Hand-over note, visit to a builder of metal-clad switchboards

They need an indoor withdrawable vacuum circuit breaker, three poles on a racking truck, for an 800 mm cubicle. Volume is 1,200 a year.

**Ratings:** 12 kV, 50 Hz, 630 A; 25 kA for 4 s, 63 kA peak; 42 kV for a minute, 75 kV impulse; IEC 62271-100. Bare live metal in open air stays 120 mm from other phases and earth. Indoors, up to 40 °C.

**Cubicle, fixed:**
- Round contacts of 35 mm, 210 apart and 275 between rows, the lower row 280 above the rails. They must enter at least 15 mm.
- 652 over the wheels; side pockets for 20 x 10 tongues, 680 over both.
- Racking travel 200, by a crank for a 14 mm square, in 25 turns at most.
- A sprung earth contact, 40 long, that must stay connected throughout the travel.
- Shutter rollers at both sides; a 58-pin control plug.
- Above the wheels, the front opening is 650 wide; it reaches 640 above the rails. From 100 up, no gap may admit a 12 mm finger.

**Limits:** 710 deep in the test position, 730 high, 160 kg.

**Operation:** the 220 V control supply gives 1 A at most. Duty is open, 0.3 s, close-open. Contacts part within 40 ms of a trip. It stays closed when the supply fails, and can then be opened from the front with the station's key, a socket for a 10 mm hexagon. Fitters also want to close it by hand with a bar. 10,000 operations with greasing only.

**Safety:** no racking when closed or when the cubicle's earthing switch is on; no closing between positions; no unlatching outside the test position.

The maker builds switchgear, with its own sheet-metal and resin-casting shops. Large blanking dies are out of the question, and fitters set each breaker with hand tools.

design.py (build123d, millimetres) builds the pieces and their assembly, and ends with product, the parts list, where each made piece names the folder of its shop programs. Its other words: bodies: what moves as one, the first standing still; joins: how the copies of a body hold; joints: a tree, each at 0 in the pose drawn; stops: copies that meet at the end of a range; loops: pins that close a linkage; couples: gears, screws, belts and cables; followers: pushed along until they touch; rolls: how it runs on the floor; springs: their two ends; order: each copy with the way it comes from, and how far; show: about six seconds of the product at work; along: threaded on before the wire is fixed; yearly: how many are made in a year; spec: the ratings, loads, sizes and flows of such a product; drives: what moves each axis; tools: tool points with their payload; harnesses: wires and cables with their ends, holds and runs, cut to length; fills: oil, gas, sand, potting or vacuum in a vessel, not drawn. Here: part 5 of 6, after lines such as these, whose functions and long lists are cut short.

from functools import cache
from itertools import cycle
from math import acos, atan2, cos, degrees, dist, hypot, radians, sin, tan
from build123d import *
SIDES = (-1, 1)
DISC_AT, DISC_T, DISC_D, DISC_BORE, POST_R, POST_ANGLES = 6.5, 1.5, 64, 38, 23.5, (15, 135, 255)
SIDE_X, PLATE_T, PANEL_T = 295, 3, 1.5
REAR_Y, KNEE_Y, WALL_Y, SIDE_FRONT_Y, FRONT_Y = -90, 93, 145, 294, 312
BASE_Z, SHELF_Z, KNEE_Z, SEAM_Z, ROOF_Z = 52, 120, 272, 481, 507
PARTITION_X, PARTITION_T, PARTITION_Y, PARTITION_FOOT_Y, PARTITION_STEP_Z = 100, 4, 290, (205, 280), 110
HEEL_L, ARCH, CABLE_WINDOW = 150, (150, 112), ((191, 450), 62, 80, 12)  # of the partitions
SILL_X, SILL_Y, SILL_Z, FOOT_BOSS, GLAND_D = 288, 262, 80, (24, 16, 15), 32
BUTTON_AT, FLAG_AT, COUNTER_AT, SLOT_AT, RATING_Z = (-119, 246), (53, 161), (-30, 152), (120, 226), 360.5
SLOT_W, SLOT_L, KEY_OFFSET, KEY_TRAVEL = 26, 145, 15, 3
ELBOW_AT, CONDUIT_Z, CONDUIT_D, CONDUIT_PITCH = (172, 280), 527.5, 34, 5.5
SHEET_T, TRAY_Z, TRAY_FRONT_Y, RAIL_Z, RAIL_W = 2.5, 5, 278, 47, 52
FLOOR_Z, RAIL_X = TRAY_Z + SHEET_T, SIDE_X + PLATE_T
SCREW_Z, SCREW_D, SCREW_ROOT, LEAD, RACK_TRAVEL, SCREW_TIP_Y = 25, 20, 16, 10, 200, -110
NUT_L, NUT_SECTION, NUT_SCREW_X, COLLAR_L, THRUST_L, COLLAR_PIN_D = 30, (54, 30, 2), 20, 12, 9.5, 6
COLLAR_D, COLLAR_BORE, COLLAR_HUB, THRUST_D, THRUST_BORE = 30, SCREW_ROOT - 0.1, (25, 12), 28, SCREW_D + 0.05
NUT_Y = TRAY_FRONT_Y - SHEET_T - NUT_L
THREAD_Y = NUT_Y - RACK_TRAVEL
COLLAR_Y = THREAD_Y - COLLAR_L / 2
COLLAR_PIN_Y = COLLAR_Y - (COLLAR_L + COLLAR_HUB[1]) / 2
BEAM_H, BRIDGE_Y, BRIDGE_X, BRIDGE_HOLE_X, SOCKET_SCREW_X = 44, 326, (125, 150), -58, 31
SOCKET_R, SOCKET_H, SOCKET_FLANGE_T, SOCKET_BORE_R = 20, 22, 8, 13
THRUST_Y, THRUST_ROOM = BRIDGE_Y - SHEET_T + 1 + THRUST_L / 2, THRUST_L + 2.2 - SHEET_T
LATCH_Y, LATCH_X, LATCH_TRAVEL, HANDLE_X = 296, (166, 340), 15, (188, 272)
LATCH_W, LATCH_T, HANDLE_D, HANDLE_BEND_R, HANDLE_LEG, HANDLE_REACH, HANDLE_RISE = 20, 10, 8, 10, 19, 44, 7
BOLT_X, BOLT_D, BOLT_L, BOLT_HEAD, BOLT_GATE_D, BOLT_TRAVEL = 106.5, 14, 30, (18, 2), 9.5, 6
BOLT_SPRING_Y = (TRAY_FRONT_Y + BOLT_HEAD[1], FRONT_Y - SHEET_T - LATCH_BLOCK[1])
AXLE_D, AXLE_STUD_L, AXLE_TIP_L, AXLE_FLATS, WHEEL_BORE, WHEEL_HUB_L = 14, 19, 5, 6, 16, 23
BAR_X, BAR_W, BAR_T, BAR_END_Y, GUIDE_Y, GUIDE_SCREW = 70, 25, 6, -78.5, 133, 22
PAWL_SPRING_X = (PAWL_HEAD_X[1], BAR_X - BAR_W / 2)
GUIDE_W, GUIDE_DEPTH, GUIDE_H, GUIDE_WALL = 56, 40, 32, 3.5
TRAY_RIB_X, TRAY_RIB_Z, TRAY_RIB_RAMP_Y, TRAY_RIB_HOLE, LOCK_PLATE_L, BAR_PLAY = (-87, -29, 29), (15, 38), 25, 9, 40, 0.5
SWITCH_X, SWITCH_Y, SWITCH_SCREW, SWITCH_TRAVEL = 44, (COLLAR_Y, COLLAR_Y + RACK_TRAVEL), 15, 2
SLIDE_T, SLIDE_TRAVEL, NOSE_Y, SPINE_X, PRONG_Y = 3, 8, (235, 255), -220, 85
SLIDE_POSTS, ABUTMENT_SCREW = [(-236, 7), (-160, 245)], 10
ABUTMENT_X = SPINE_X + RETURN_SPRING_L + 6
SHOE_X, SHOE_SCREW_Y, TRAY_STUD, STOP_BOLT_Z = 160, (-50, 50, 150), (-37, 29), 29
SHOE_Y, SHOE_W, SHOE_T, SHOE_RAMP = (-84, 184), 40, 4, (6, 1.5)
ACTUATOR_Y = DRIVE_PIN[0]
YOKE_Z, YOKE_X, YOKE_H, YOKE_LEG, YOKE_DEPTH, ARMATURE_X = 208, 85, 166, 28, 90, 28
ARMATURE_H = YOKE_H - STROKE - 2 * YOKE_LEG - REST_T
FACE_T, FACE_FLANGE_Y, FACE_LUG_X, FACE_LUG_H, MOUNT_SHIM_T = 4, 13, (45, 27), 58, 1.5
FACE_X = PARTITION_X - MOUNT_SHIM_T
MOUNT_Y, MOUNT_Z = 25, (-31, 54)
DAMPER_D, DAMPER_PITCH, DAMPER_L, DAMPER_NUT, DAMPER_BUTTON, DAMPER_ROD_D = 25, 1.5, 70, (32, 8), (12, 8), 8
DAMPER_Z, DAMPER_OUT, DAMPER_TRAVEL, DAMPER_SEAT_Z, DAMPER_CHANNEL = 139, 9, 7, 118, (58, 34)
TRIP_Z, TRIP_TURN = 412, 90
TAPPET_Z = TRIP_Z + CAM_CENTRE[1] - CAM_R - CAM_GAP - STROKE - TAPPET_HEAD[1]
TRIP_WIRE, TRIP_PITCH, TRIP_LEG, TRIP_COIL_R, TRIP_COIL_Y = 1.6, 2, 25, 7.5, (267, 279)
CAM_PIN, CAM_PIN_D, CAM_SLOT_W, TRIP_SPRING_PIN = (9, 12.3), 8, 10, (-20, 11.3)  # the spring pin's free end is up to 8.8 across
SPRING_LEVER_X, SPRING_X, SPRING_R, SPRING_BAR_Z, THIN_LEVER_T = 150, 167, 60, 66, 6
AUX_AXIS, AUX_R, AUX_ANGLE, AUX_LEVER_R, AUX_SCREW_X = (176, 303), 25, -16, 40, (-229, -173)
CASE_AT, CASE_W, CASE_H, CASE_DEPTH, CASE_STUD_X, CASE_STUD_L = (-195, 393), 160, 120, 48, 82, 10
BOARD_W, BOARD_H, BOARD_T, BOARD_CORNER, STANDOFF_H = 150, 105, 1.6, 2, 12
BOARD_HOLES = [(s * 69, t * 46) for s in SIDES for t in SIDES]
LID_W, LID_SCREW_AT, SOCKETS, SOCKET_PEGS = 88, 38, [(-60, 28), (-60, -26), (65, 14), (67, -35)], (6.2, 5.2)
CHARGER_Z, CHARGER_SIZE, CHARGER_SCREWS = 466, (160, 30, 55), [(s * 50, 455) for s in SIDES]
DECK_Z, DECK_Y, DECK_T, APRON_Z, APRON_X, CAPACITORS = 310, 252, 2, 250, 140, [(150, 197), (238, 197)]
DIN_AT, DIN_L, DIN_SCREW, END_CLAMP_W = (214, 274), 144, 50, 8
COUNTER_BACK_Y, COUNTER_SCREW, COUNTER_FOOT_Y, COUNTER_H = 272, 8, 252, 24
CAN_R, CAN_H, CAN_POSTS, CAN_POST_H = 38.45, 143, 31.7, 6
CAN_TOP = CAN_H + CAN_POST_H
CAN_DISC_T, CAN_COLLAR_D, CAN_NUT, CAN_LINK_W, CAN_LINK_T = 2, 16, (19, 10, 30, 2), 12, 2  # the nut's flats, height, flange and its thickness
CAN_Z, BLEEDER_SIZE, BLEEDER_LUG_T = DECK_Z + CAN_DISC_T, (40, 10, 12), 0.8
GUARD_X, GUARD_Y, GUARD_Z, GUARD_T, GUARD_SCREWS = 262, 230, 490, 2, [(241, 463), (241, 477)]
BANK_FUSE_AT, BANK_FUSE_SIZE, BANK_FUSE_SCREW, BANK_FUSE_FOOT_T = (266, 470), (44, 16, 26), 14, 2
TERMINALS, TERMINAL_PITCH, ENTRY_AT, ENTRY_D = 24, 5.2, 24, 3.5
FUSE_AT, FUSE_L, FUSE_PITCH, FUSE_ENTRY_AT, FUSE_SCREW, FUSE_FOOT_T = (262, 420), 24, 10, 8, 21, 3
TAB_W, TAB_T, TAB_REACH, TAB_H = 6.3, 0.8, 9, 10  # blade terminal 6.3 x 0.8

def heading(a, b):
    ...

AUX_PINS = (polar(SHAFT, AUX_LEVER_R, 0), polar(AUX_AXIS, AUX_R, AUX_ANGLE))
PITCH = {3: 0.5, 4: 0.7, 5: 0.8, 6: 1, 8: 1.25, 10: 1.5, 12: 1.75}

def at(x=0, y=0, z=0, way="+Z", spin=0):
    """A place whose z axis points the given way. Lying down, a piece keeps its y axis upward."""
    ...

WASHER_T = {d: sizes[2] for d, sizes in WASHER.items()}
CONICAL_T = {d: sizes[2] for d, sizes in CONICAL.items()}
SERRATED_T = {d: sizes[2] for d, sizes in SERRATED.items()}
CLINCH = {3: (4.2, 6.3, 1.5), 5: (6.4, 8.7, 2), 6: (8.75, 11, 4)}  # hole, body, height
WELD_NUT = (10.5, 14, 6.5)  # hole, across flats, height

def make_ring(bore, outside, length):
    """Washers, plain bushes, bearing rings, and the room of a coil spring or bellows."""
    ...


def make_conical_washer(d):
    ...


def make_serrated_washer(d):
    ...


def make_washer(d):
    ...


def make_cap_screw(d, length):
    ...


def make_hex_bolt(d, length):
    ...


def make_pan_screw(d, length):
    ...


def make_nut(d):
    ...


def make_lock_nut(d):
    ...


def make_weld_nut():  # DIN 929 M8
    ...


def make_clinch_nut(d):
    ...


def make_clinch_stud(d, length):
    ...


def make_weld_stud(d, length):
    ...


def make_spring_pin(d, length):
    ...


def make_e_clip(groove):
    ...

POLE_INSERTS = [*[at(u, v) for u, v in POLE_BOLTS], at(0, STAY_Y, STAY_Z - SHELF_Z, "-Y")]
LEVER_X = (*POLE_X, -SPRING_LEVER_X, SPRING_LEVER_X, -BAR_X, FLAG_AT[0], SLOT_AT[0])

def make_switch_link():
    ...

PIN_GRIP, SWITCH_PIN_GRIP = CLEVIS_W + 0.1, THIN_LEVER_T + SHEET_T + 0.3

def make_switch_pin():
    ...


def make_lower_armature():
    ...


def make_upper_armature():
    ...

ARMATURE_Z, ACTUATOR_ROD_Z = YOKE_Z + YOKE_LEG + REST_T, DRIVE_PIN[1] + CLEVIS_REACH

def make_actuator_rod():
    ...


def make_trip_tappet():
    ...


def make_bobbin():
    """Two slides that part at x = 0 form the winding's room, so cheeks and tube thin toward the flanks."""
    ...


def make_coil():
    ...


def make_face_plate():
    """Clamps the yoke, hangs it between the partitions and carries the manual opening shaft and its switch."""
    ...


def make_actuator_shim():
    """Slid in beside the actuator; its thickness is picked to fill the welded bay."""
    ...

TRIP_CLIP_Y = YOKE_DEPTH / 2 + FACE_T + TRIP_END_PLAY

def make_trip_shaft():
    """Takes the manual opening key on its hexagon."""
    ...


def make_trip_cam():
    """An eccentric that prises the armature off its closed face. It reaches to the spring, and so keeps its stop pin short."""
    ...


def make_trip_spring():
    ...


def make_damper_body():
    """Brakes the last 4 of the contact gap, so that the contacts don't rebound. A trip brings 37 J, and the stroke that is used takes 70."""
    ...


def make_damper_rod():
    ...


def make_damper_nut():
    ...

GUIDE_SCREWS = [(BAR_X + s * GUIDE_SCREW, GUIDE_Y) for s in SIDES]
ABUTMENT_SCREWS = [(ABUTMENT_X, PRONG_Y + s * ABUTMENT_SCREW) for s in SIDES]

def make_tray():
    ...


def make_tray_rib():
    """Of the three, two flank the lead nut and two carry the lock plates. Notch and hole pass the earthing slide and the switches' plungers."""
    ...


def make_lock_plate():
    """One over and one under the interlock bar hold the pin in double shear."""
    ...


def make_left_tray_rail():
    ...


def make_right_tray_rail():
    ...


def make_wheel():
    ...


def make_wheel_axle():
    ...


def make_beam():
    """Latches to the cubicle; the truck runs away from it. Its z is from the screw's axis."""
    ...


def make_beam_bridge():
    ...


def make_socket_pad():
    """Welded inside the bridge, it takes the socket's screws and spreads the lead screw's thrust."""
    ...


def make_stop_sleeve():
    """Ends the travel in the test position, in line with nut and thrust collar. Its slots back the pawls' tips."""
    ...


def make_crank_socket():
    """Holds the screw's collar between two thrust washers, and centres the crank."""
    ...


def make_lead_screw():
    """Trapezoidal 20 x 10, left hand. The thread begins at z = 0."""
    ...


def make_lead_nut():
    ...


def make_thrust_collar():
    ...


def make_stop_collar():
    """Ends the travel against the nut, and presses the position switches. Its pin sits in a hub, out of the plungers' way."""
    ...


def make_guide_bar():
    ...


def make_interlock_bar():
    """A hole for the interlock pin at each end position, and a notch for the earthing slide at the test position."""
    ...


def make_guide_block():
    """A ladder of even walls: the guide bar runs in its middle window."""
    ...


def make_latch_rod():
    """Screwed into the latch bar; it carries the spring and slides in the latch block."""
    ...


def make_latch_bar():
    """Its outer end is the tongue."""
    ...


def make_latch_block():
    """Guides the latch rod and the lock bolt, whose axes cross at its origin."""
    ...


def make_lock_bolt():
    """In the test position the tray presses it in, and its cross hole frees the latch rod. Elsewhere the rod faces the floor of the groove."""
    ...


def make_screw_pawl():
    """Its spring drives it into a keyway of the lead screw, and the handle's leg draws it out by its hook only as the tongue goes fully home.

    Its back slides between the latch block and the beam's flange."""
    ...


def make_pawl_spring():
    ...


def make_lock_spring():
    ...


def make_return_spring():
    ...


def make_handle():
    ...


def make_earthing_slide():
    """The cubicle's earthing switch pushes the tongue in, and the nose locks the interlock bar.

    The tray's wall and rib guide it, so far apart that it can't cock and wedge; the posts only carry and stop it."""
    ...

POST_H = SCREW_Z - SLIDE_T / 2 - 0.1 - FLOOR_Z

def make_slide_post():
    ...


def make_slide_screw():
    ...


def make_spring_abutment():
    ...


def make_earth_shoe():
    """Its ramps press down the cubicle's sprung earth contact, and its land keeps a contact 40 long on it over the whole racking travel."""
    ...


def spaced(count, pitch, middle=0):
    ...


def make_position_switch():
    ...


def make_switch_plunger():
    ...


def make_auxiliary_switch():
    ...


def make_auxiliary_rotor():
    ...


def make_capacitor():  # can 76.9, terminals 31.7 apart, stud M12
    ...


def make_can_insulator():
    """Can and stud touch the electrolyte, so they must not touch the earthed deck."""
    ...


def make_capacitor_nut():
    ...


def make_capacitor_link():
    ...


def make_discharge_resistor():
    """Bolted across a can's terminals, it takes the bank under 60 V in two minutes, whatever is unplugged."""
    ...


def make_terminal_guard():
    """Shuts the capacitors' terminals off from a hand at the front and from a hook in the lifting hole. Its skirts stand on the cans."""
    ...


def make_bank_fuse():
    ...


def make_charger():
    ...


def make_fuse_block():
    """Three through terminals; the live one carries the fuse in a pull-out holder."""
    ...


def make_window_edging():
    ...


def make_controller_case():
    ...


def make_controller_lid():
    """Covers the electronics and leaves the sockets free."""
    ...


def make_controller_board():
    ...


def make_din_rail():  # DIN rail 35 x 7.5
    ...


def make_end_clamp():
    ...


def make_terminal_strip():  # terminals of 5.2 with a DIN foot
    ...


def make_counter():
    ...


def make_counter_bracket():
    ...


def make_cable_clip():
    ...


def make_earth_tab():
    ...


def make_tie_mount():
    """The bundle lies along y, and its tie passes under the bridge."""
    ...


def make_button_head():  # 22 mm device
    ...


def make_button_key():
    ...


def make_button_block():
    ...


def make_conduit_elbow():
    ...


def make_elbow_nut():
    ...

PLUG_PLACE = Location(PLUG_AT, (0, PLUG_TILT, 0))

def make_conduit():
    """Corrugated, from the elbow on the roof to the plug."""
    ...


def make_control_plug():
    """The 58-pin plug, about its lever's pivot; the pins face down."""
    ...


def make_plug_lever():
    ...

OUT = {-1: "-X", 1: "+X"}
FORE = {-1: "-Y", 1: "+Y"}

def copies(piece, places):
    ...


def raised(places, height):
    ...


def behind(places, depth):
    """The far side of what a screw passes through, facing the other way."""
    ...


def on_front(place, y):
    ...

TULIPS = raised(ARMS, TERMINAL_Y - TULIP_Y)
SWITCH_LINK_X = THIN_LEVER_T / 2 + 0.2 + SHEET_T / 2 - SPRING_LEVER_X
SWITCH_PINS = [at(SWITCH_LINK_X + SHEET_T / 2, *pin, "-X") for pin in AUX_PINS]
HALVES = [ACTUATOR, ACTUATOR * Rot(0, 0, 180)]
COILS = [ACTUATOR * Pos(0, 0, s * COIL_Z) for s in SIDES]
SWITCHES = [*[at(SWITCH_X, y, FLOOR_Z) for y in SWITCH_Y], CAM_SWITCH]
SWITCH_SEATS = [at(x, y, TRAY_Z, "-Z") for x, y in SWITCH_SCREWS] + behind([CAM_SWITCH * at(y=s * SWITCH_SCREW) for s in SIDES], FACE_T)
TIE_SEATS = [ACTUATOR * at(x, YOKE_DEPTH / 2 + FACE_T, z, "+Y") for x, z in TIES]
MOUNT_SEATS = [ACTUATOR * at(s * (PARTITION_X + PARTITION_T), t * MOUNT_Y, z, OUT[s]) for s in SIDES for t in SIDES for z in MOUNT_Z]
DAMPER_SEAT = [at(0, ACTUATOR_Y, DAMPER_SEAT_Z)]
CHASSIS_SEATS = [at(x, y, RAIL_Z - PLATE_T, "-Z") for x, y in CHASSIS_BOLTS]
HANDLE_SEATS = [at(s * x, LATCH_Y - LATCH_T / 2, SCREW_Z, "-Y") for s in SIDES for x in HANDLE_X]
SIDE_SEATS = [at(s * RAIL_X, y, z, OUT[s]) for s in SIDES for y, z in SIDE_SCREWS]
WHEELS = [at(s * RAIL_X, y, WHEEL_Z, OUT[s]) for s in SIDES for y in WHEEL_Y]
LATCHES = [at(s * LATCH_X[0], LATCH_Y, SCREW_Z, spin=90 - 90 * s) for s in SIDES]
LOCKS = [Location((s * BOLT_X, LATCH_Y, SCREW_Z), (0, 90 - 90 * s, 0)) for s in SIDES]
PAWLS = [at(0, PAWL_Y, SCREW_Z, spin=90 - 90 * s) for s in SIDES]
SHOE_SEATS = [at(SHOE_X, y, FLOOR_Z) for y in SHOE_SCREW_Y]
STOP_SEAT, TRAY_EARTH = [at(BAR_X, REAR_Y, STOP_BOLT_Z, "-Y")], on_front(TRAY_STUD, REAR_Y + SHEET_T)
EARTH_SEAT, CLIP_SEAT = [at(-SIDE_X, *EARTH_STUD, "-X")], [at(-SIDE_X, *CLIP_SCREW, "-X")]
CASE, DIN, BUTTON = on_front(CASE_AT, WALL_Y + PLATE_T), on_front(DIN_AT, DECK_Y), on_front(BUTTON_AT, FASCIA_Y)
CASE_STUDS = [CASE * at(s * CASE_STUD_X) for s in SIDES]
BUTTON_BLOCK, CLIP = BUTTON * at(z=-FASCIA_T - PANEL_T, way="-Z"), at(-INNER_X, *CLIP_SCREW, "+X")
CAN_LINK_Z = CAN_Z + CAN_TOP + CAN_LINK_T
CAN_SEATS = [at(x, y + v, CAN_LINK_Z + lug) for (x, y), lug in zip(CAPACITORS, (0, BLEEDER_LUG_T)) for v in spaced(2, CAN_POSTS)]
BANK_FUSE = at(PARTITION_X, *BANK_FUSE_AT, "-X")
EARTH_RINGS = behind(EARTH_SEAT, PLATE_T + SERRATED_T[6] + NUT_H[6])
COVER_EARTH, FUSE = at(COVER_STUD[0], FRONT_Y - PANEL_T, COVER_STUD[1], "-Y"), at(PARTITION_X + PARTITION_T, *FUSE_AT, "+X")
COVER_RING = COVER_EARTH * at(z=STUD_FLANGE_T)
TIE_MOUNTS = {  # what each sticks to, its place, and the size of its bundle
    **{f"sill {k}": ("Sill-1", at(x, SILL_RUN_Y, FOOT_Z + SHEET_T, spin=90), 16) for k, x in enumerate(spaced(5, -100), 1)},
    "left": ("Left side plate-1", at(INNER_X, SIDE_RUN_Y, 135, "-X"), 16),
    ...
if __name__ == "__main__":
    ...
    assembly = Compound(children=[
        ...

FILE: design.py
        *copies(make_bobbin(), COILS),  # Bobbin
        *copies(make_coil(), COILS),  # Coil
        at(0, ACTUATOR_Y, ARMATURE_Z) * make_lower_armature(),  # Lower armature-1
        at(0, ACTUATOR_Y, ARMATURE_Z + ARMATURE_H / 2) * make_upper_armature(),  # Upper armature-1
        at(0, ACTUATOR_Y, ARMATURE_Z) * make_actuator_rod(),  # Actuator rod-1
        at(0, ACTUATOR_Y, TAPPET_Z) * make_trip_tappet(),  # Trip tappet-1
        *copies(make_face_plate(), HALVES),  # Face plate
        *copies(make_hex_bolt(8, 110), TIE_SEATS),  # Tie bolt
        *copies(make_lock_nut(8), behind(TIE_SEATS, YOKE_DEPTH + 2 * FACE_T)),  # Tie nut
        *copies(make_actuator_shim(), HALVES),  # Actuator shim
        *copies(make_serrated_washer(8), MOUNT_SEATS),  # Actuator washer
        *copies(make_hex_bolt(8, 18), raised(MOUNT_SEATS, SERRATED_T[8])),  # Actuator bolt

        *copies(make_weld_nut(), [half * at(s * (FACE_X - FACE_T), MOUNT_Y, z, OUT[-s]) for half in HALVES for s in SIDES for z in MOUNT_Z]),  # Actuator nut
        at(0, ACTUATOR_Y, TRIP_Z, "+Y") * make_trip_shaft(),  # Trip shaft-1
        at(0, ACTUATOR_Y, TRIP_Z) * make_trip_cam(),  # Trip cam-1
        at(-13, ACTUATOR_Y, TRIP_Z, "+X") * make_spring_pin(5, 30),  # Cam pin-1
        at(CAM_PIN[0], ACTUATOR_Y + 2, TRIP_Z + CAM_PIN[1], "+Y") * make_spring_pin(CAM_PIN_D, 50),  # Cam stop pin-1
        at(TRIP_SPRING_PIN[0], ACTUATOR_Y + YOKE_DEPTH / 2 + FACE_T, TRIP_Z + TRIP_SPRING_PIN[1], "-Y") * make_spring_pin(6, 30),  # Trip spring pin-1
        at(0, TRIP_COIL_Y[0], TRIP_Z, "+Y", 90) * make_trip_spring(),  # Trip spring-1
        *copies(make_e_clip(9), [at(0, ACTUATOR_Y + s * TRIP_CLIP_Y, TRIP_Z, FORE[s], -90) for s in SIDES]),  # Trip clip
        at(0, ACTUATOR_Y, DAMPER_Z - DAMPER_OUT) * make_damper_body(),  # Damper body-1
        at(0, ACTUATOR_Y, DAMPER_Z) * make_damper_rod(),  # Damper rod-1
        *copies(make_damper_nut(), DAMPER_SEAT + behind(DAMPER_SEAT, PARTITION_T)),  # Damper nut
        # chassis
        at() * make_tray(),  # Tray-1
        *copies(make_tray_rib(), [at(x) for x in TRAY_RIB_X]),  # Tray rib
        *copies(make_lock_plate(), [at(-BAR_X, GUIDE_Y, SCREW_Z + s * (BAR_T + BAR_PLAY)) for s in SIDES]),  # Lock plate
        at() * make_right_tray_rail(),  # Right tray rail-1
        at() * make_left_tray_rail(),  # Left tray rail-1
        *copies(make_cap_screw(5, 12), SIDE_SEATS),  # Side screw
        *copies(make_lock_nut(5), behind(SIDE_SEATS, PLATE_T + SHEET_T)),  # Side nut
        *copies(make_serrated_washer(10), CHASSIS_SEATS),  # Chassis washer
        *copies(make_cap_screw(10, 20), raised(CHASSIS_SEATS, SERRATED_T[10])),  # Chassis bolt
        *copies(make_wheel(), WHEELS),  # Wheel
        *copies(make_ring(AXLE_D, WHEEL_BORE, WHEEL_HUB_L - 3), raised(WHEELS, 1.5)),  # Wheel bush
        *copies(make_wheel_axle(), WHEELS),  # Wheel axle
        *copies(make_lock_nut(10), behind(WHEELS, PLATE_T + SHEET_T)),  # Axle nut
        at(z=SCREW_Z) * make_beam(),  # Beam-1
        at(z=SCREW_Z) * make_beam_bridge(),  # Beam bridge-1
        at(BAR_X, 0, SCREW_Z) * make_guide_bar(),  # Guide bar-1
        at(-BAR_X, 0, SCREW_Z) * make_interlock_bar(),  # Interlock bar-1
        at(BAR_X, GUIDE_Y, FLOOR_Z) * make_guide_block(),  # Guide block-1
        *copies(make_pan_screw(5, 14), [at(x, y, TRAY_Z, "-Z") for x, y in GUIDE_SCREWS + ABUTMENT_SCREWS]),  # Floor screw
        *copies(make_lock_nut(5), [at(x, y, FLOOR_Z + GUIDE_WALL) for x, y in GUIDE_SCREWS]),  # Guide nut
        at(0, BRIDGE_Y, SCREW_Z, "+Y") * make_crank_socket(),  # Crank socket-1
        *copies(make_cap_screw(6, 20), [at(s * SOCKET_SCREW_X, BRIDGE_Y + SOCKET_FLANGE_T, SCREW_Z, "+Y") for s in SIDES]),  # Socket screw
        at(0, BRIDGE_Y - SHEET_T, SCREW_Z, "-Y") * make_socket_pad(),  # Socket pad-1
        at(0, TRAY_FRONT_Y, SCREW_Z, "+Y") * make_stop_sleeve(),  # Stop sleeve-1
        *copies(make_ring(SCREW_D + 0.1, THRUST_D, 1), [at(0, BRIDGE_Y + y, SCREW_Z, "+Y") for y in (-SHEET_T, THRUST_ROOM - 1)]),  # Thrust washer
        at(0, THREAD_Y, SCREW_Z, "+Y") * make_lead_screw(),  # Lead screw-1
        at(0, THRUST_Y, SCREW_Z, "+Y") * make_thrust_collar(),  # Thrust collar-1
        at(0, THRUST_Y, SCREW_Z - 14) * make_spring_pin(COLLAR_PIN_D, 28),  # Thrust pin-1
        at(0, NUT_Y, SCREW_Z, "+Y") * make_lead_nut(),  # Lead nut-1
        *copies(make_cap_screw(6, 16), [at(s * NUT_SCREW_X, TRAY_FRONT_Y, SCREW_Z, "+Y") for s in SIDES]),  # Lead nut screw
        at(0, COLLAR_Y, SCREW_Z, "+Y") * make_stop_collar(),  # Stop collar-1
        at(0, COLLAR_PIN_Y, SCREW_Z - 12) * make_spring_pin(COLLAR_PIN_D, 24),  # Collar pin-1
        *copies(make_washer(8), STOP_SEAT),  # Stop washer
        *copies(make_hex_bolt(8, 12), raised(STOP_SEAT, WASHER_T[8])),  # Stop bolt
        *copies(make_nut(8), behind(STOP_SEAT, SHEET_T)),  # Stop nut
        *copies(make_latch_bar(), LATCHES),  # Latch bar
        *copies(make_latch_rod(), [latch * at(way="-X") for latch in LATCHES]),  # Latch rod
        *copies(make_latch_block(), LOCKS),  # Latch block
        *copies(make_lock_bolt(), LOCKS),  # Lock bolt
        *copies(make_lock_spring(), [at(s * BOLT_X, BOLT_SPRING_Y[0], SCREW_Z, "+Y") for s in SIDES]),  # Lock spring
        *copies(make_screw_pawl(), PAWLS),  # Screw pawl
        *copies(make_pawl_spring(), [pawl * at(PAWL_SPRING_X[0], way="+X") for pawl in PAWLS]),  # Pawl spring
        *copies(make_return_spring(), [latch * at(way="-X") for latch in LATCHES] + [at(SPINE_X, PRONG_Y, SCREW_Z, "+X")]),  # Return spring
        *copies(make_handle(), [at(s * sum(HANDLE_X) / 2, LATCH_Y + LATCH_T / 2, SCREW_Z) for s in SIDES]),  # Handle
        *copies(make_serrated_washer(5), HANDLE_SEATS),  # Handle washer
        *copies(make_cap_screw(5, 20), raised(HANDLE_SEATS, SERRATED_T[5])),  # Handle screw
        at(z=SCREW_Z) * make_earthing_slide(),  # Earthing slide-1
        *copies(make_slide_post(), [at(x, y, FLOOR_Z) for x, y in SLIDE_POSTS]),  # Slide post
        *copies(make_slide_screw(), [at(x, y, FLOOR_Z + POST_H) for x, y in SLIDE_POSTS]),  # Slide screw
        at(ABUTMENT_X, PRONG_Y, FLOOR_Z) * make_spring_abutment(),  # Spring abutment-1
        at(SHOE_X, 0, TRAY_Z) * make_earth_shoe(),  # Earth shoe-1
        *copies(make_clinch_stud(8, 20), raised(SHOE_SEATS, -SHEET_T - SHOE_T)),  # Shoe stud
        *copies(make_conical_washer(8), SHOE_SEATS),  # Shoe washer
        *copies(make_nut(8), raised(SHOE_SEATS, CONICAL_T[8])),  # Shoe nut
        TRAY_EARTH * make_clinch_nut(6),  # Tray earth nut-1
        TRAY_EARTH * at(z=CLINCH[6][2]) * make_conical_washer(6),  # Tray earth washer-1
        TRAY_EARTH * at(z=CLINCH[6][2] + CONICAL_T[6]) * make_hex_bolt(6, 16),  # Tray earth bolt-1
        # electrics
        *copies(make_position_switch(), SWITCHES),  # Position switch
        *copies(make_switch_plunger(), [switch * at(COLLAR_D / 2 - SWITCH_X - out, 0, SCREW_Z - FLOOR_Z, "+X") for switch, out in zip(SWITCHES, (0, SWITCH_TRAVEL, 0))]),  # Switch plunger
        *copies(make_pan_screw(4, 10), SWITCH_SEATS),  # Switch screw
        at(-SPRING_LEVER_X, *AUX_AXIS) * make_auxiliary_switch(),  # Auxiliary switch-1
        at(-SPRING_LEVER_X, *AUX_AXIS) * make_auxiliary_rotor(),  # Auxiliary rotor-1
        *copies(make_hex_bolt(5, 10), [at(x, WALL_Y, AUX_AXIS[1], "-Y") for x in AUX_SCREW_X]),  # Auxiliary screw
        at(SWITCH_LINK_X, *AUX_PINS[0], "+X", heading(*AUX_PINS)) * make_switch_link(),  # Switch link-1
        *copies(make_switch_pin(), SWITCH_PINS),  # Switch pin
        *copies(make_e_clip(4), raised(SWITCH_PINS, SWITCH_PIN_GRIP)),  # Switch clip
        *copies(make_can_insulator(), [at(x, y, DECK_Z) for x, y in CAPACITORS]),  # Can insulator
        *copies(make_capacitor(), [at(x, y, CAN_Z, spin=90) for x, y in CAPACITORS]),  # Capacitor
        *copies(make_capacitor_nut(), [at(x, y, DECK_Z - DECK_T, "-Z") for x, y in CAPACITORS]),  # Capacitor nut
        *copies(make_capacitor_link(), raised(CAN_SEATS[:2], -CAN_LINK_T / 2)),  # Capacitor link
        at(*CAPACITORS[1], CAN_LINK_Z) * make_discharge_resistor(),  # Discharge resistor-1
        *copies(make_serrated_washer(5), CAN_SEATS),  # Capacitor washer
        *copies(make_hex_bolt(5, 12), raised(CAN_SEATS, SERRATED_T[5])),  # Capacitor bolt
        at() * make_terminal_guard(),  # Terminal guard-1
        *copies(make_pan_screw(4, 6), [at(PARTITION_X + PARTITION_T + GUARD_T, y, z, "+X") for y, z in GUARD_SCREWS]),  # Guard screw
        BANK_FUSE * make_bank_fuse(),  # Bank fuse-1
        *copies(make_pan_screw(4, 6), [BANK_FUSE * at(0, s * BANK_FUSE_SCREW, BANK_FUSE_FOOT_T) for s in SIDES]),  # Bank fuse screw
        at(0, WALL_Y + PLATE_T, CHARGER_Z) * make_charger(),  # Charger-1
        *copies(make_hex_bolt(5, 10), [at(x, WALL_Y, z, "-Y") for x, z in CHARGER_SCREWS]),  # Charger screw
        FUSE * make_fuse_block(),  # Fuse block-1
        *copies(make_pan_screw(4, 8), [FUSE * at(0, s * FUSE_SCREW, FUSE_FOOT_T) for s in SIDES]),  # Fuse block screw
        *copies(make_window_edging(), [at(x, *CABLE_WINDOW[0], "+X") for x in (-PARTITION_X - PARTITION_T, PARTITION_X)]),  # Window edging
        CASE * make_controller_case(),  # Controller case-1
        CASE * make_controller_lid(),  # Controller lid-1
        CASE * at(z=STANDOFF_H) * make_controller_board(),  # Controller board-1
        *copies(make_ring(3, 4.2, STANDOFF_H), [CASE * at(u, v) for u, v in BOARD_HOLES]),  # Standoff
        *copies(make_pan_screw(3, 6), [CASE * at(u, v, STANDOFF_H + BOARD_T) for u, v in BOARD_HOLES]),  # Board screw
        *copies(make_pan_screw(3, 6), [CASE * at(0, s * (CASE_H / 2 + PANEL_T), LID_SCREW_AT, FORE[s]) for s in SIDES]),  # Lid screw
        *copies(make_clinch_nut(3), [CASE * at(0, s * (CASE_H / 2 - PANEL_T), LID_SCREW_AT, FORE[-s]) for s in SIDES]),  # Lid nut
        *copies(make_weld_stud(5, CASE_STUD_L), CASE_STUDS),  # Case stud
        *copies(make_washer(5), raised(CASE_STUDS, PANEL_T)),  # Case washer
        *copies(make_lock_nut(5), raised(CASE_STUDS, PANEL_T + WASHER_T[5])),  # Case nut
        DIN * make_din_rail(),  # DIN rail-1
        *copies(make_pan_screw(5, 8), [DIN * at(s * DIN_SCREW, 0, 1) for s in SIDES]),  # Rail screw
        *copies(make_clinch_nut(5), behind([DIN * at(s * DIN_SCREW) for s in SIDES], DECK_T)),  # Rail nut
        DIN * make_terminal_strip(),  # Terminal strip-1
        *copies(make_end_clamp(), [DIN * at(x) for x in spaced(2, TERMINALS * TERMINAL_PITCH + END_CLAMP_W)]),  # End clamp
        on_front(COUNTER_AT, COUNTER_BACK_Y) * make_counter(),  # Counter-1
        at(z=COUNTER_AT[1]) * make_counter_bracket(),  # Counter bracket-1
        *copies(make_pan_screw(3, 8), [at(COUNTER_AT[0] + s * COUNTER_SCREW, COUNTER_BACK_Y - DECK_T, COUNTER_AT[1], "-Y") for s in SIDES]),  # Counter screw
        *copies(make_pan_screw(4, 6), [at(DECK_T - PARTITION_X, COUNTER_FOOT_Y, COUNTER_AT[1] + s * COUNTER_SCREW, "+X") for s in SIDES]),  # Counter bracket screw
        *copies(make_hex_bolt(6, 20), EARTH_SEAT),  # Earth stud
        *copies(make_serrated_washer(6), behind(EARTH_SEAT, PLATE_T)),  # Earth stud washer
        *copies(make_conical_washer(6), EARTH_RINGS),  # Earth washer
        *copies(make_nut(6), behind(EARTH_SEAT, PLATE_T + SERRATED_T[6]) + raised(EARTH_RINGS, CONICAL_T[6])),  # Earth nut
        COVER_EARTH * make_weld_stud(5, CASE_STUD_L),  # Cover earth stud-1
        COVER_RING * make_earth_tab(),  # Cover earth tab-1
        COVER_RING * at(z=TAB_T) * make_serrated_washer(5),  # Cover earth washer-1
        COVER_RING * at(z=TAB_T + SERRATED_T[5]) * make_nut(5),  # Cover earth nut-1
        *copies(make_tie_mount(), [place for _, place, _ in TIE_MOUNTS.values()]),  # Tie mount
        CLIP * make_cable_clip(),  # Cable clip-1
        *copies(make_pan_screw(5, 12), CLIP_SEAT),  # Cable clip screw
        *copies(make_lock_nut(5), behind(CLIP_SEAT, PLATE_T + 2)),  # Cable clip nut
        BUTTON * make_button_head(),  # Button head-1
        BUTTON * at(y=KEY_OFFSET) * make_button_key(),  # Close key-1
        BUTTON * at(y=-KEY_OFFSET) * make_button_key(),  # Trip key-1
        BUTTON_BLOCK * make_button_block(),  # Button block-1
        at(*ELBOW_AT, ROOF_Z) * make_conduit_elbow(),  # Conduit elbow-1
        at(*ELBOW_AT, ROOF_Z - PLATE_T, "-Z") * make_elbow_nut(),  # Elbow nut-1
        at() * make_conduit(),  # Conduit-1
        PLUG_PLACE * make_control_plug(),  # Control plug-1
        PLUG_PLACE * make_plug_lever(),  # Plug lever-1
    ])

# ---------------------------------------------------------------- the product
GREY, ZINC, BLACK, SILVER = "#a6b7b2 paint", "zinc steel", "#121414 plastic", "silver"
SHEET, PLATE, TURNED, SHAFTING = "steel DC01", "mild steel S235", "free-cutting steel 11SMnPb30", "steel C45"
PLUG_GREY = "#a9b8ac plastic"


def made(material, finish, *names, **words):
    return {name: {"folder": name.lower().replace(" ", "_"), "material": material, "finish": finish, **words} for name in names}


def bought(what, *names, **words):
    return {name: {"bought": what, **words} for name in names}


def thread(d, pitch, start, end, male=False):
    return {"male": male, "d": d, "pitch": pitch, "from": list(start), "to": list(end)}


def axial(d, pitch, start, end, male=False):
    return thread(d, pitch, (0, 0, start), (0, 0, end), male)


def ids(name, count, batch=1):
    """The copies of one batch: ids("Pole bolt", 4, 2) are the second pole's four bolts."""
    return [f"{name}-{(batch - 1) * count + k + 1}" for k in range(count)]


def nth(number, *names):
    return [f"{name}-{number}" for name in names]


def joined(how, base, *others):
    return [[other, base, how] for other in others]


def paired(how, first, second, count):
    return [[a, b, how] for a, b in zip(ids(first, count), ids(second, count))]


POLES = (1, 2, 3)
X, Y, Z = [1, 0, 0], [0, 1, 0], [0, 0, 1]
LEFT, RIGHT, FRONT, REAR, ABOVE, BELOW = X, [-1, 0, 0], Y, [0, -1, 0], Z, [0, 0, -1]  # as the operator sees them
FLANKS = ((1, RIGHT, LEFT), (2, LEFT, RIGHT))  # number of the copy, outward, inward


def put(names, way=None, travel=40, **words):
    return {"put": [names] if isinstance(names, str) else names, **({"from": list(way), "travel": travel} if way else {}), **words}


def group(name, *steps):
    return {"group": name, "steps": list(steps)}


PIECES = {
    **made(PLATE, GREY, "Pole shelf", "Right side plate", "Left side plate", "Roof", "Foot"),
    **made(PLATE, "tin", "Foot boss"),
    **made(PLATE, GREY, "Sill", "Partition", "Shelf web", "Bearing boss", "Partition boss", "Spring bar", "Lacing bar", "Interlock lug", "Damper bridge", "Capacitor deck", "Cover pin"),
    **made(SHEET, GREY, "Front cover", "Right barrier", "Left barrier", "Top shield", "Plug lock bracket"),
    **made("PP", "#c9d3d0 plastic", "Large cap", "Small cap"),
    **made("PC", "#252a3d plastic", "Fascia"),
    **made("PC", "#dfe8ea plastic", "Flag pane"),  # clear
    **made("LDPE", "#252a3d plastic", "Slot plug"),
    **made("aluminium 5052-H32", "#16191a paint", "Rating plate"),
    **made(SHEET, "yellow zinc steel", "Shutter bracket"),
    **made("ceramic Al2O3", "white ceramic", "Envelope"),
    **made("stainless steel 304", "stainless steel", "End cap", "End shield", "Vapour shield", "Bellows shield", "Bellows", "Tulip disc", "Face plate", "Actuator rod", "Rest plate"),
    **made("stainless steel 304", "stainless steel", "Tulip post", set=True),
    **made("copper OFHC", "copper", "Fixed stem", "Moving stem"),
    **made("copper-chromium contact", "copper", "Fixed contact", "Moving contact"),
    **made("PA6-GF30", BLACK, "Stem guide", "Bobbin"),
    **made("silicone", "#b0533c rubber", "Cushion"),
    **made("cast epoxy", BLACK, "Pole body", "Arm sleeve"),
    **made("cast epoxy", "#7a2a1e plastic", "Push rod"),
    **made("PC V0", BLACK, "Pole cap", "Terminal guard"),
    **made("copper ETP", "tin", "Earth shoe", "Capacitor link"),
    **made("laminated busbar copper", "copper", "Flexible band"),
    **made("copper ETP", SILVER, "Upper terminal", "Lower terminal", "Stem clamp", "Contact arm", "Tulip finger"),
    **made(TURNED, ZINC, "Pole insert", "Rod insert", "Spring cup", "Spring retainer", "Stop collar", "Thrust collar", "Latch rod", "Lock bolt", "Slide screw"),
    **made("spring steel", "blackened steel", "Contact spring", "Opening spring", "Return spring", "Lock spring", "Trip spring", "Interlock spring", "Pawl spring"),
    **made(SHAFTING, "blackened steel", "Rocker shaft", "Switch pin", "Spring post", "Interlock pin"),
    **made("alloy steel 42CrMo4", "blackened steel", "Main shaft", "Trip shaft"),
    **made("case-hardening steel 16MnCr5", "blackened steel", "Link pin", "Trip cam", "Trip tappet"),
    **made("cast steel", ZINC, "Pole crank", "Spring lever", "Interlock lever", "Hand lever", "Crank socket", "Clevis"),
    **made("alloy steel 42CrMo4", ZINC, "Drive lever"),
    **made("PA6", "#2f9a2a plastic", "Position flag"),
    **made("structural steel S355", ZINC, "Pole link", "Tray", "Tray rib", "Lock plate", "Beam", "Earthing slide", "Interlock bar", "Screw pawl"),
    **made("electrical steel M400-50A", "steel", "Outer yoke", "Inner yoke"),
    **made(PLATE, "nickel", "Upper pole block", "Upper armature"),
    **made(PLATE, ZINC, "Lower pole block", "Lower armature", "Guide bar", "Latch bar", "Latch block",
           "Socket pad", "Stop sleeve", "Slide post", "Spring abutment", "Switch link"),
    **made("magnet NdFeB", "nickel", "Magnet"),
    **made("phosphor bronze", "bronze", "Bearing plate", "Lead nut", "Rocker bush"),
    **made("copper winding", "copper", "Coil"),
    **made(SHEET, ZINC, "Right tray rail", "Left tray rail", "Beam bridge", "Controller case", "Controller lid", "Counter bracket", "Hatch hood", "Stay shim", "Actuator shim"),
    **made(SHAFTING, ZINC, "Spring plunger", "Wheel", "Wheel axle", "Lead screw", "Rocker"),
    **made("acetal (POM)", "white plastic", "Guide block"),
    **made(PLATE, "chrome", "Handle"),
    **made("FR4", "green plastic", "Controller board"),
    **bought("ISO7089 M5", "Case washer"),
    **bought("ISO7089 M6", "Cover washer"),
    **bought("ISO7089 M8", "Stop washer"),
    **bought("ISO7089 M8", "Bracket washer", finish="blackened steel"),
    **bought("conical washer DIN 6796, 6.4 x 14 x 1.5", "Tray earth washer", "Earth washer", material="spring steel", finish=ZINC, grams=1.4),
    **bought("conical washer DIN 6796, 8.4 x 18 x 2", "Band washer", "Shoe washer", material="spring steel", finish=ZINC, grams=3.1),
    **bought("conical washer DIN 6796, 10.5 x 23 x 2.5", "Pole washer", "Stay washer", material="spring steel", finish=ZINC, grams=6.4),
    **bought("conical washer DIN 6796, 13 x 29 x 3", "Terminal washer", "Plunger washer", "Arm washer", material="spring steel", finish=ZINC, grams=12),
    **bought("serrated conical washer 5.3 x 9 x 1", "Capacitor washer", "Shield foot washer", "Handle washer", "Cover earth washer", material="spring steel", finish=ZINC, grams=0.3),
    **bought("serrated conical washer 6.4 x 12 x 1.2", "Barrier washer", "Earth stud washer", material="spring steel", finish=ZINC, grams=0.8),
    **bought("serrated conical washer 8.4 x 13 x 1.2", "Actuator washer", material="spring steel", finish=ZINC, grams=0.7),
    **bought("serrated conical washer 10.5 x 16 x 1.5", "Chassis washer", material="spring steel", finish=ZINC, grams=1.3),
    **bought("ISO7045 M6x12", "Cover screw", finish="blackened steel"),
    **bought("ISO7045 M6x14", "Shield screw", finish="blackened steel"),
    **bought("ISO7045 M5x8", "Hood screw", "Rail screw"),
    **bought("ISO7045 M5x10", "Shield foot screw"),
    **bought("ISO7045 M5x12", "Cable clip screw"),
    **bought("ISO7045 M5x14", "Floor screw"),
    **bought("ISO7045 M4x10", "Switch screw"),
    **bought("ISO7045 M4x8", "Fuse block screw"),
    **bought("ISO7045 M4x6", "Counter bracket screw", "Guard screw", "Bank fuse screw"),
    **bought("ISO7045 M3x6", "Board screw", "Lid screw"),
    **bought("ISO7045 M3x8", "Counter screw"),
    **bought("ISO4017 M5x10", "Auxiliary screw", "Charger screw"),
    **bought("ISO4017 M5x12", "Capacitor bolt"),
    **bought("ISO4017 M6x12", "Barrier bolt"),
    **bought("ISO4017 M6x16", "Tray earth bolt"),
    **bought("ISO4017 M6x20", "Earth stud"),
    **bought("ISO4017 M8x12", "Stop bolt"),
    **bought("ISO4017 M8x18", "Actuator bolt"),
    **bought("ISO4017 M8x20", "Bracket bolt", finish="blackened steel"),
    **bought("ISO4017 M8x110", "Tie bolt"),
    **bought("ISO4017 M10x25", "Stay bolt"),
    **bought("ISO4762 M5x12", "Side screw", finish=ZINC),
    **bought("ISO4762 M5x20", "Handle screw"),
    **bought("ISO4762 M6x20", "Socket screw", finish=ZINC),
    **bought("ISO4762 M6x16", "Lead nut screw"),
    **bought("ISO4762 M8x25", "Band screw"),
    **bought("ISO4762 M10x20", "Chassis bolt"),
    **bought("ISO4762 M10x25", "Pole bolt"),
    **bought("ISO4762 M12x35", "Arm bolt"),
    **bought("ISO4762 M12x55", "Terminal bolt"),
    **bought("ISO4032 M5", "Cover earth nut"),
    **bought("ISO4032 M6", "Earth nut"),
    **bought("ISO4032 M8", "Stop nut", "Shoe nut"),
    **bought("ISO7040 M5", "Cable clip nut", "Guide nut", "Side nut", "Case nut"),
    **bought("ISO7040 M6", "Shield nut"),
    **bought("ISO7040 M8", "Bracket nut", "Tie nut"),
    **bought("ISO7040 M10", "Axle nut"),
    **bought("ISO4035 M12", "Clevis nut"),
    **bought("nylon flange nut M12 for a capacitor's stud", "Capacitor nut", material="PA6", finish="white plastic", grams=3, threads=[axial(12, PITCH[12], 0, CAN_NUT[1])]),
    **bought("insulating shoulder washer for a capacitor's M12 stud, 77 x 2", "Can insulator", material="PA6", finish="white plastic", grams=10),
    **bought("ORING 40x4", "Sleeve O-ring"),
    **bought("CLINCH M3", "Lid nut"),
    **bought("CLINCH M5", "Rail nut", "Hood nut", "Shield foot nut"),
    **bought("CLINCH M6", "Cover nut", "Barrier nut", "Tray earth nut"),
    **bought("weld nut DIN 929 M8, A2", "Actuator nut", material="stainless steel 304", finish="stainless steel", grams=6, threads=[axial(8, PITCH[8], -0.9, WELD_NUT[2])]),
    **bought("STUD M8x20", "Shoe stud"),
    **bought(f"weld stud ISO 13918 PT, M5 x {CASE_STUD_L}", "Case stud", "Cover earth stud", material=PLATE, finish="steel", grams=1.5,
             threads=[axial(5, PITCH[5], CASE_STUD_L, 1, True)]),
    **bought("STANDOFF M3x12", "Standoff"),
    **{name: {"bought": f"slotted spring pin ISO 8752, {d} x {length}", "material": "spring steel", "finish": "blackened steel", "grams": round(0.0039 * d * d * length, 1)}
       for name, d, length in (("Thrust pin", 6, 28), ("Collar pin", 6, 24), ("Cam pin", 5, 30), ("Trip spring pin", 6, 30),
                               ("Cam stop pin", 8, 50), ("Hub pin", 8, 40))},
    **bought("DIN6799 4", "Switch clip"),
    **bought("DIN6799 8", "Link clip"),
    **bought("DIN6799 9", "Trip clip"),
    **bought("DIN6799 12", "Rocker shaft clip", "Interlock clip"),
    **bought("shim washer 25 x 32, 1 thick or as the end play needs", "Shaft shim", material="steel", finish="steel", grams=2.4),
    **bought("circlip DIN 471 25 x 1.2", "Circlip", material="spring steel", finish="blackened steel", grams=2, flexible=True),
    **bought("circlip DIN 472 62 x 2", "Bearing circlip", material="spring steel", finish="blackened steel", grams=12, flexible=True),
    **bought("BEARING 6005", "Bearing outer ring", "Bearing inner ring"),
    **bought("BEARING 6305", "Main bearing outer ring", "Main bearing inner ring"),
    **bought("bronze thrust washer 20 x 28 x 1", "Thrust washer", material="phosphor bronze", finish="bronze", grams=2.6),
    **bought("wrapped plain bush 20 x 23 x 20", "Lower rod bush", material="steel", finish="bronze", grams=15),
    **bought("wrapped plain bush 10 x 12 x 15", "Upper rod bush", material="steel", finish="bronze", grams=4),
    **bought("wrapped plain bush 14 x 16 x 20", "Wheel bush", material="steel", finish="bronze", grams=7),
    **bought("hydraulic shock absorber M25 x 1.5, stroke 8, 80 J, to 4 m/s", "Damper body", material="steel", finish="blackened steel", grams=190,
             threads=[axial(DAMPER_D, DAMPER_PITCH, 0, 6 - DAMPER_L, True)]),
    **bought("hydraulic shock absorber M25 x 1.5, stroke 8, 80 J, to 4 m/s", "Damper rod", material="steel", finish="chrome", grams=20),
    **bought("steel lock nut M25 x 1.5, 32 x 8", "Damper nut", material="steel", finish="blackened steel", grams=24, threads=[axial(DAMPER_D, DAMPER_PITCH, 0, DAMPER_NUT[1])]),
    **bought("garter spring, coil 3.8 of wire 0.8, ring 54 free and 66 fitted, non-magnetic", "Garter spring", material="stainless spring steel 301",
             finish="stainless steel", grams=7, flexible=True),
    **bought("plunger position switch 250 V 10 A, 2 NO", "Position switch", material="PA6", finish=BLACK, grams=45,
             threads=[thread(4, 0.7, (0, s * SWITCH_SCREW, 0), (0, s * SWITCH_SCREW, 9)) for s in SIDES]),
    **bought("plunger position switch 250 V 10 A, 2 NO", "Switch plunger", material="PA6", finish="white plastic", grams=2),
    **bought("rotary auxiliary switch 250 V 10 A, 4 NO + 5 NC", "Auxiliary switch", material="PA6", finish="#d9d6c8 plastic", grams=245,
             threads=[thread(5, 0.8, *[(x + SPRING_LEVER_X, WALL_Y + PLATE_T - AUX_AXIS[0] + depth, 0) for depth in (0, 10)]) for x in AUX_SCREW_X]),
    **bought("rotary auxiliary switch 250 V 10 A, 4 NO + 5 NC", "Auxiliary rotor", material="steel", finish=ZINC, grams=40),
    **bought("electrolytic capacitor 47 mF 125 V, can 76.9 x 143, stud M12", "Capacitor", material="aluminium", finish="#1d3f8a plastic", grams=850,
             threads=[axial(12, 1.75, 0, -16, True), *[thread(5, 0.8, (x, 0, CAN_TOP), (x, 0, CAN_TOP - 10)) for x in spaced(2, CAN_POSTS)]]),
    **bought("capacitor charging power supply 220 V to 100 V, 100 W", "Charger", material="aluminium", finish="aluminium", grams=340,
             threads=[thread(5, 0.8, (x, 0, z - CHARGER_Z), (x, 10, z - CHARGER_Z)) for x, z in CHARGER_SCREWS]),
    **bought("fused terminal block, 3 poles, 250 V, with fuse 5x20 T2A", "Fuse block", material="PA6", finish="white plastic", grams=20),
    **bought("covered fuse holder, 250 V DC, with ceramic fuse 6.3x32 T12.5A", "Bank fuse", material="PA6", finish=BLACK, grams=20),
    **bought("wirewound discharge resistor 2k2, 13 W, with lugs for terminals 31.7 apart", "Discharge resistor", material="ceramic Al2O3", finish="white ceramic", grams=14),
    **bought("self-adhesive grommet edging for 4 mm plate", "Window edging", material="rubber EPDM", finish="black rubber", grams=4),
    **bought("DIN rail 35 x 7.5 x 144", "DIN rail", material="steel", finish=ZINC, grams=50),
    **bought("strip of 24 clip-on terminal blocks 2.5 mm2", "Terminal strip", material="PA6", finish="grey plastic", grams=200),
    **bought("clip-on end clamp with locking screw for DIN rail 35, 8 wide", "End clamp", material="PA6", finish="grey plastic", grams=10),
    **bought("electromagnetic pulse counter 24 V, 6 digits", "Counter", material="ABS", finish=BLACK, grams=45,
             threads=[thread(3, 0.5, (s * COUNTER_SCREW, 0, 0), (s * COUNTER_SCREW, 0, 8)) for s in SIDES]),
    **bought("angled blade terminal 6.3 x 0.8 for an M5 stud", "Cover earth tab", material="brass", finish="tin", grams=1),
    **bought("nylon cable clip 10", "Cable clip", material="PA6", finish="white plastic", grams=1),

    **bought("adhesive cable tie mount 20 x 20", "Tie mount", material="PA6", finish="white plastic", grams=0.8),
    **bought("illuminated twin push button switch 22 mm, 250 V 6 A", "Button head", material="PA6", finish="#b9bdbd plastic", grams=22, threads=[axial(22, 1, 0, -16, True)]),
    **bought("illuminated twin push button switch 22 mm, 250 V 6 A", "Close key", material="PA6", finish="#2f7d22 plastic", grams=2),
    **bought("illuminated twin push button switch 22 mm, 250 V 6 A", "Trip key", material="PA6", finish="#d8232f plastic", grams=2),
    **bought("contact block with ring nut for a 22 mm push button, 2 NO and a 24 V LED with one common", "Button block", material="PA6", finish=BLACK, grams=35, threads=[axial(22, 1, 0, 16)]),
    **bought("conduit elbow 34.5 with retaining clip, M32", "Conduit elbow", material="PA6", finish=PLUG_GREY, grams=55, threads=[axial(GLAND_D, 1.5, 0, -13, True)]),
    **bought("lock nut M32 x 1.5", "Elbow nut", material="PA6", finish=PLUG_GREY, grams=4, threads=[axial(GLAND_D, 1.5, 0, 7)]),
    **bought("corrugated conduit 34.5", "Conduit", material="PA6", finish="#1b1e20 plastic", grams=70, flexible=True),
    **bought("58-pin control plug with locking lever and conduit clip, 380 V 16 A", "Control plug", material="PA6", finish=PLUG_GREY, grams=480),
    **bought("58-pin control plug with locking lever and conduit clip, 380 V 16 A", "Plug lever", material="PA6", finish=PLUG_GREY, grams=65),
}

BODIES = {
    "truck": ["Pole shelf-1"],
    "beam": [*nth(1, "Beam", "Beam bridge", "Guide bar", "Interlock bar", "Crank socket", "Socket pad", "Stop sleeve"), *ids("Socket screw", 2), *ids("Thrust washer", 2),
             *ids("Latch block", 2), *ids("Return spring", 2), *ids("Lock spring", 2), *ids("Pawl spring", 2)],
    "lead screw": nth(1, "Lead screw", "Stop collar", "Collar pin", "Thrust collar", "Thrust pin"),
    **{f"latch {k}": [*nth(k, "Latch bar", "Latch rod", "Handle"), *ids("Handle washer", 2, k), *ids("Handle screw", 2, k)] for k in (1, 2)},
    **{f"handle lock {k}": nth(k, "Lock bolt") for k in (1, 2)},
    **{f"pawl {k}": nth(k, "Screw pawl") for k in (1, 2)},
    **{f"wheel {k}": nth(k, "Wheel", "Wheel bush") for k in (1, 2, 3, 4)},
    **{f"plunger {k}": nth(k, "Switch plunger") for k in (1, 2, 3)},
    "earthing slide": ["Earthing slide-1"],
    "armature": [*nth(1, "Lower armature", "Upper armature", "Actuator rod", "Trip tappet"), *nth(4, "Clevis", "Clevis nut"), *nth(10, "Link pin", "Link clip")],
    "main shaft": [*nth(1, "Main shaft", "Drive lever", "Interlock lever", "Position flag", "Hand lever"), *ids("Pole crank", 2), *ids("Spring lever", 2),
                   *ids("Spring post", 2), *ids("Hub pin", len(LEVER_X)), *ids("Bearing inner ring", 2), *ids("Main bearing inner ring", 2), *ids("Shaft shim", 2), *ids("Circlip", 2)],
    **{f"link {k}": [*ids("Pole link", 2, k), *ids("Link pin", 2, k), *ids("Link clip", 2, k)] for k in POLES},
    **{f"rocker {k}": nth(k, "Rocker", "Rocker bush") for k in POLES},
    **{f"rod {k}": [*nth(k, "Push rod", "Rod insert", "Spring cup", "Contact spring", "Spring retainer", "Clevis", "Clevis nut"), *nth(6 + k, "Link pin", "Link clip")]
       for k in POLES},
    **{f"stem {k}": nth(k, "Moving stem", "Moving contact", "Bellows shield", "Stem clamp", "Spring plunger", "Plunger washer") for k in POLES},
    "damper": ["Damper rod-1"],
    "interlock pin": nth(1, "Interlock pin", "Interlock clip"),
    "trip shaft": [*nth(1, "Trip shaft", "Trip cam", "Cam pin", "Cam stop pin"), *ids("Trip clip", 2)],
    "switch link": ["Switch link-1", *ids("Switch pin", 2), *ids("Switch clip", 2)],
    "auxiliary rotor": ["Auxiliary rotor-1"],
    "close key": ["Close key-1"],
    "trip key": ["Trip key-1"],
    "plug lever": ["Plug lever-1"],
}


def pole_joins(k):
    body, bottle, lower_cap, upper_cap, stem = f"Pole body-{k}", f"Envelope-{k}", f"End cap-{k}", f"End cap-{3 + k}", f"Moving stem-{k}"
    cast_in = [*nth(k, "Cushion", "Fixed stem", "Upper terminal", "Terminal washer", "Terminal bolt", "Lower terminal"), *ids("Pole insert", len(POLE_INSERTS), k)]
    return [
        *joined("braze", bottle, lower_cap, upper_cap, f"Vapour shield-{k}"),
        *joined("braze", f"Fixed stem-{k}", upper_cap, f"Fixed contact-{k}"),
        *joined("braze", stem, f"Bellows shield-{k}", f"Moving contact-{k}"),
        *joined("braze", lower_cap, f"Bellows-{k}", f"End shield-{k}"),  # the bellows' other end is brazed to the moving stem
        *joined("braze", upper_cap, f"End shield-{3 + k}"),
        *joined("glue", lower_cap, f"Stem guide-{k}"),
        *joined("press", stem, f"Stem clamp-{k}"),  # a taper fit, drawn home by the plunger
        *[[f"Cushion-{k}", insert, "overmould"] for insert in (bottle, lower_cap, upper_cap)],
        *[[body, insert, "overmould"] for insert in cast_in],  # the resin of pole and push rod is cast round them
        *joined("glue", body, f"Pole cap-{k}"),
        *[[f"Push rod-{k}", insert, "overmould"] for insert in nth(k, "Rod insert", "Spring cup")],
    ]


def tulip_joins(k):
    return [[post, disc, "stake"] for post in ids("Tulip post", len(POST_ANGLES), k) for disc in ids("Tulip disc", 2, k)]


# Screwed joints without a spring washer or lock nut are set with thread locker and are listed as plain threads
JOINS = [
    # MAG fillet welds of the housing
    *joined("weld", "Pole shelf-1", "Right side plate-1", "Left side plate-1", *ids("Shelf web", 6), *ids("Partition", 2), "Capacitor deck-1"),
    *joined("weld", "Right side plate-1", "Roof-1", "Foot-1", "Bearing boss-1", "Spring bar-1"),
    *joined("weld", "Left side plate-1", "Roof-1", "Foot-2", "Bearing boss-2", "Spring bar-2", "Capacitor deck-1"),
    *joined("weld", "Partition-1", "Roof-1", "Sill-1", "Partition boss-1", "Spring bar-1", "Damper bridge-1", "Interlock lug-1"),
    *joined("weld", "Partition-2", "Roof-1", "Sill-1", "Partition boss-2", "Spring bar-2", "Damper bridge-1", "Capacitor deck-1"),
    *[join for k in (1, 2) for join in joined("weld", f"Foot-{k}", "Sill-1", *ids("Foot boss", 2, k))],
    *joined("weld", "Roof-1", *ids("Cover pin", 2)), ["Lacing bar-1", "Capacitor deck-1", "weld"],
    # stud, spot and projection welds
    *joined("weld", "Pole shelf-1", *ids("Case stud", 2)), ["Cover earth stud-1", "Front cover-1", "weld"],
    *[join for k in (1, 2) for join in joined("weld", f"Face plate-{k}", *ids("Actuator nut", 4, k))],
    *joined("weld", "Tray-1", "Right tray rail-1", "Left tray rail-1", *ids("Slide post", 2)),
    # stitch welds of the tray's ribs, fillet welds of the beam
    *joined("weld", "Tray-1", *ids("Tray rib", 3)), *[join for k in (1, 2) for join in joined("weld", f"Tray rib-{k}", *ids("Lock plate", 2))],
    *joined("weld", "Socket pad-1", "Stop sleeve-1", "Beam bridge-1"),
    *joined("weld", "Beam-1", "Beam bridge-1", "Guide bar-1", "Interlock bar-1", *ids("Latch block", 2)),
    # caps, clinch nuts and studs, labels
    *joined("snap", "Right side plate-1", "Large cap-1", "Small cap-1"),
    *joined("snap", "Left side plate-1", "Large cap-2", "Small cap-2"),
    *joined("press", "Sill-1", *ids("Cover nut", 2)), *joined("press", "Capacitor deck-1", *ids("Rail nut", 2)),
    *joined("press", "Pole shelf-1", *ids("Hood nut", 4)), *joined("press", "Roof-1", *ids("Shield foot nut", 3)),
    *joined("press", "Right side plate-1", *ids("Barrier nut", 2)), *joined("press", "Left side plate-1", *ids("Barrier nut", 2, 2)),
    *joined("press", "Earth shoe-1", *ids("Shoe stud", len(SHOE_SEATS))), ["Tray earth nut-1", "Tray-1", "press"],
    ["Fascia-1", "Front cover-1", "glue"], ["Flag pane-1", "Front cover-1", "glue"], ["Rating plate-1", "Fascia-1", "glue"], ["Slot plug-1", "Front cover-1", "snap"],
    # poles, bearings, actuator and electrics
    *[join for k in POLES for join in pole_joins(k)],
    *[join for k in range(1, len(TULIPS) + 1) for join in tulip_joins(k)],
    *paired("press", "Bearing outer ring", "Bearing boss", 2), *paired("press", "Main bearing outer ring", "Partition boss", 2),
    *joined("press", "Main shaft-1", *ids("Bearing inner ring", 2), *ids("Main bearing inner ring", 2)),  # a push fit between the circlips, as the shaft only rocks
    *joined("press", "Main shaft-1", *ids("Hub pin", len(LEVER_X))),
    *paired("press", "Spring post", "Spring lever", 2),
    *paired("press", "Rocker bush", "Rocker", 3),
    *paired("press", "Wheel bush", "Wheel", 4),
    ["Trip tappet-1", "Actuator rod-1", "press"], *joined("press", "Lead screw-1", "Collar pin-1", "Thrust pin-1"),
    ["Lower rod bush-1", "Lower pole block-1", "press"], ["Upper rod bush-1", "Upper pole block-1", "press"],
    ["Rest plate-1", "Lower pole block-1", "glue"],
    *paired("glue", "Magnet", "Outer yoke", 2), *paired("glue", "Magnet", "Inner yoke", 2),
    *paired("glue", "Coil", "Bobbin", 2),  # wound on it and bonded by the impregnating varnish
    *[join for k in (1, 2) for join in joined("glue", f"Inner yoke-{k}", *ids("Bearing plate", 2, k)) + joined("glue", f"Outer yoke-{k}", *ids("Bobbin", 2))],
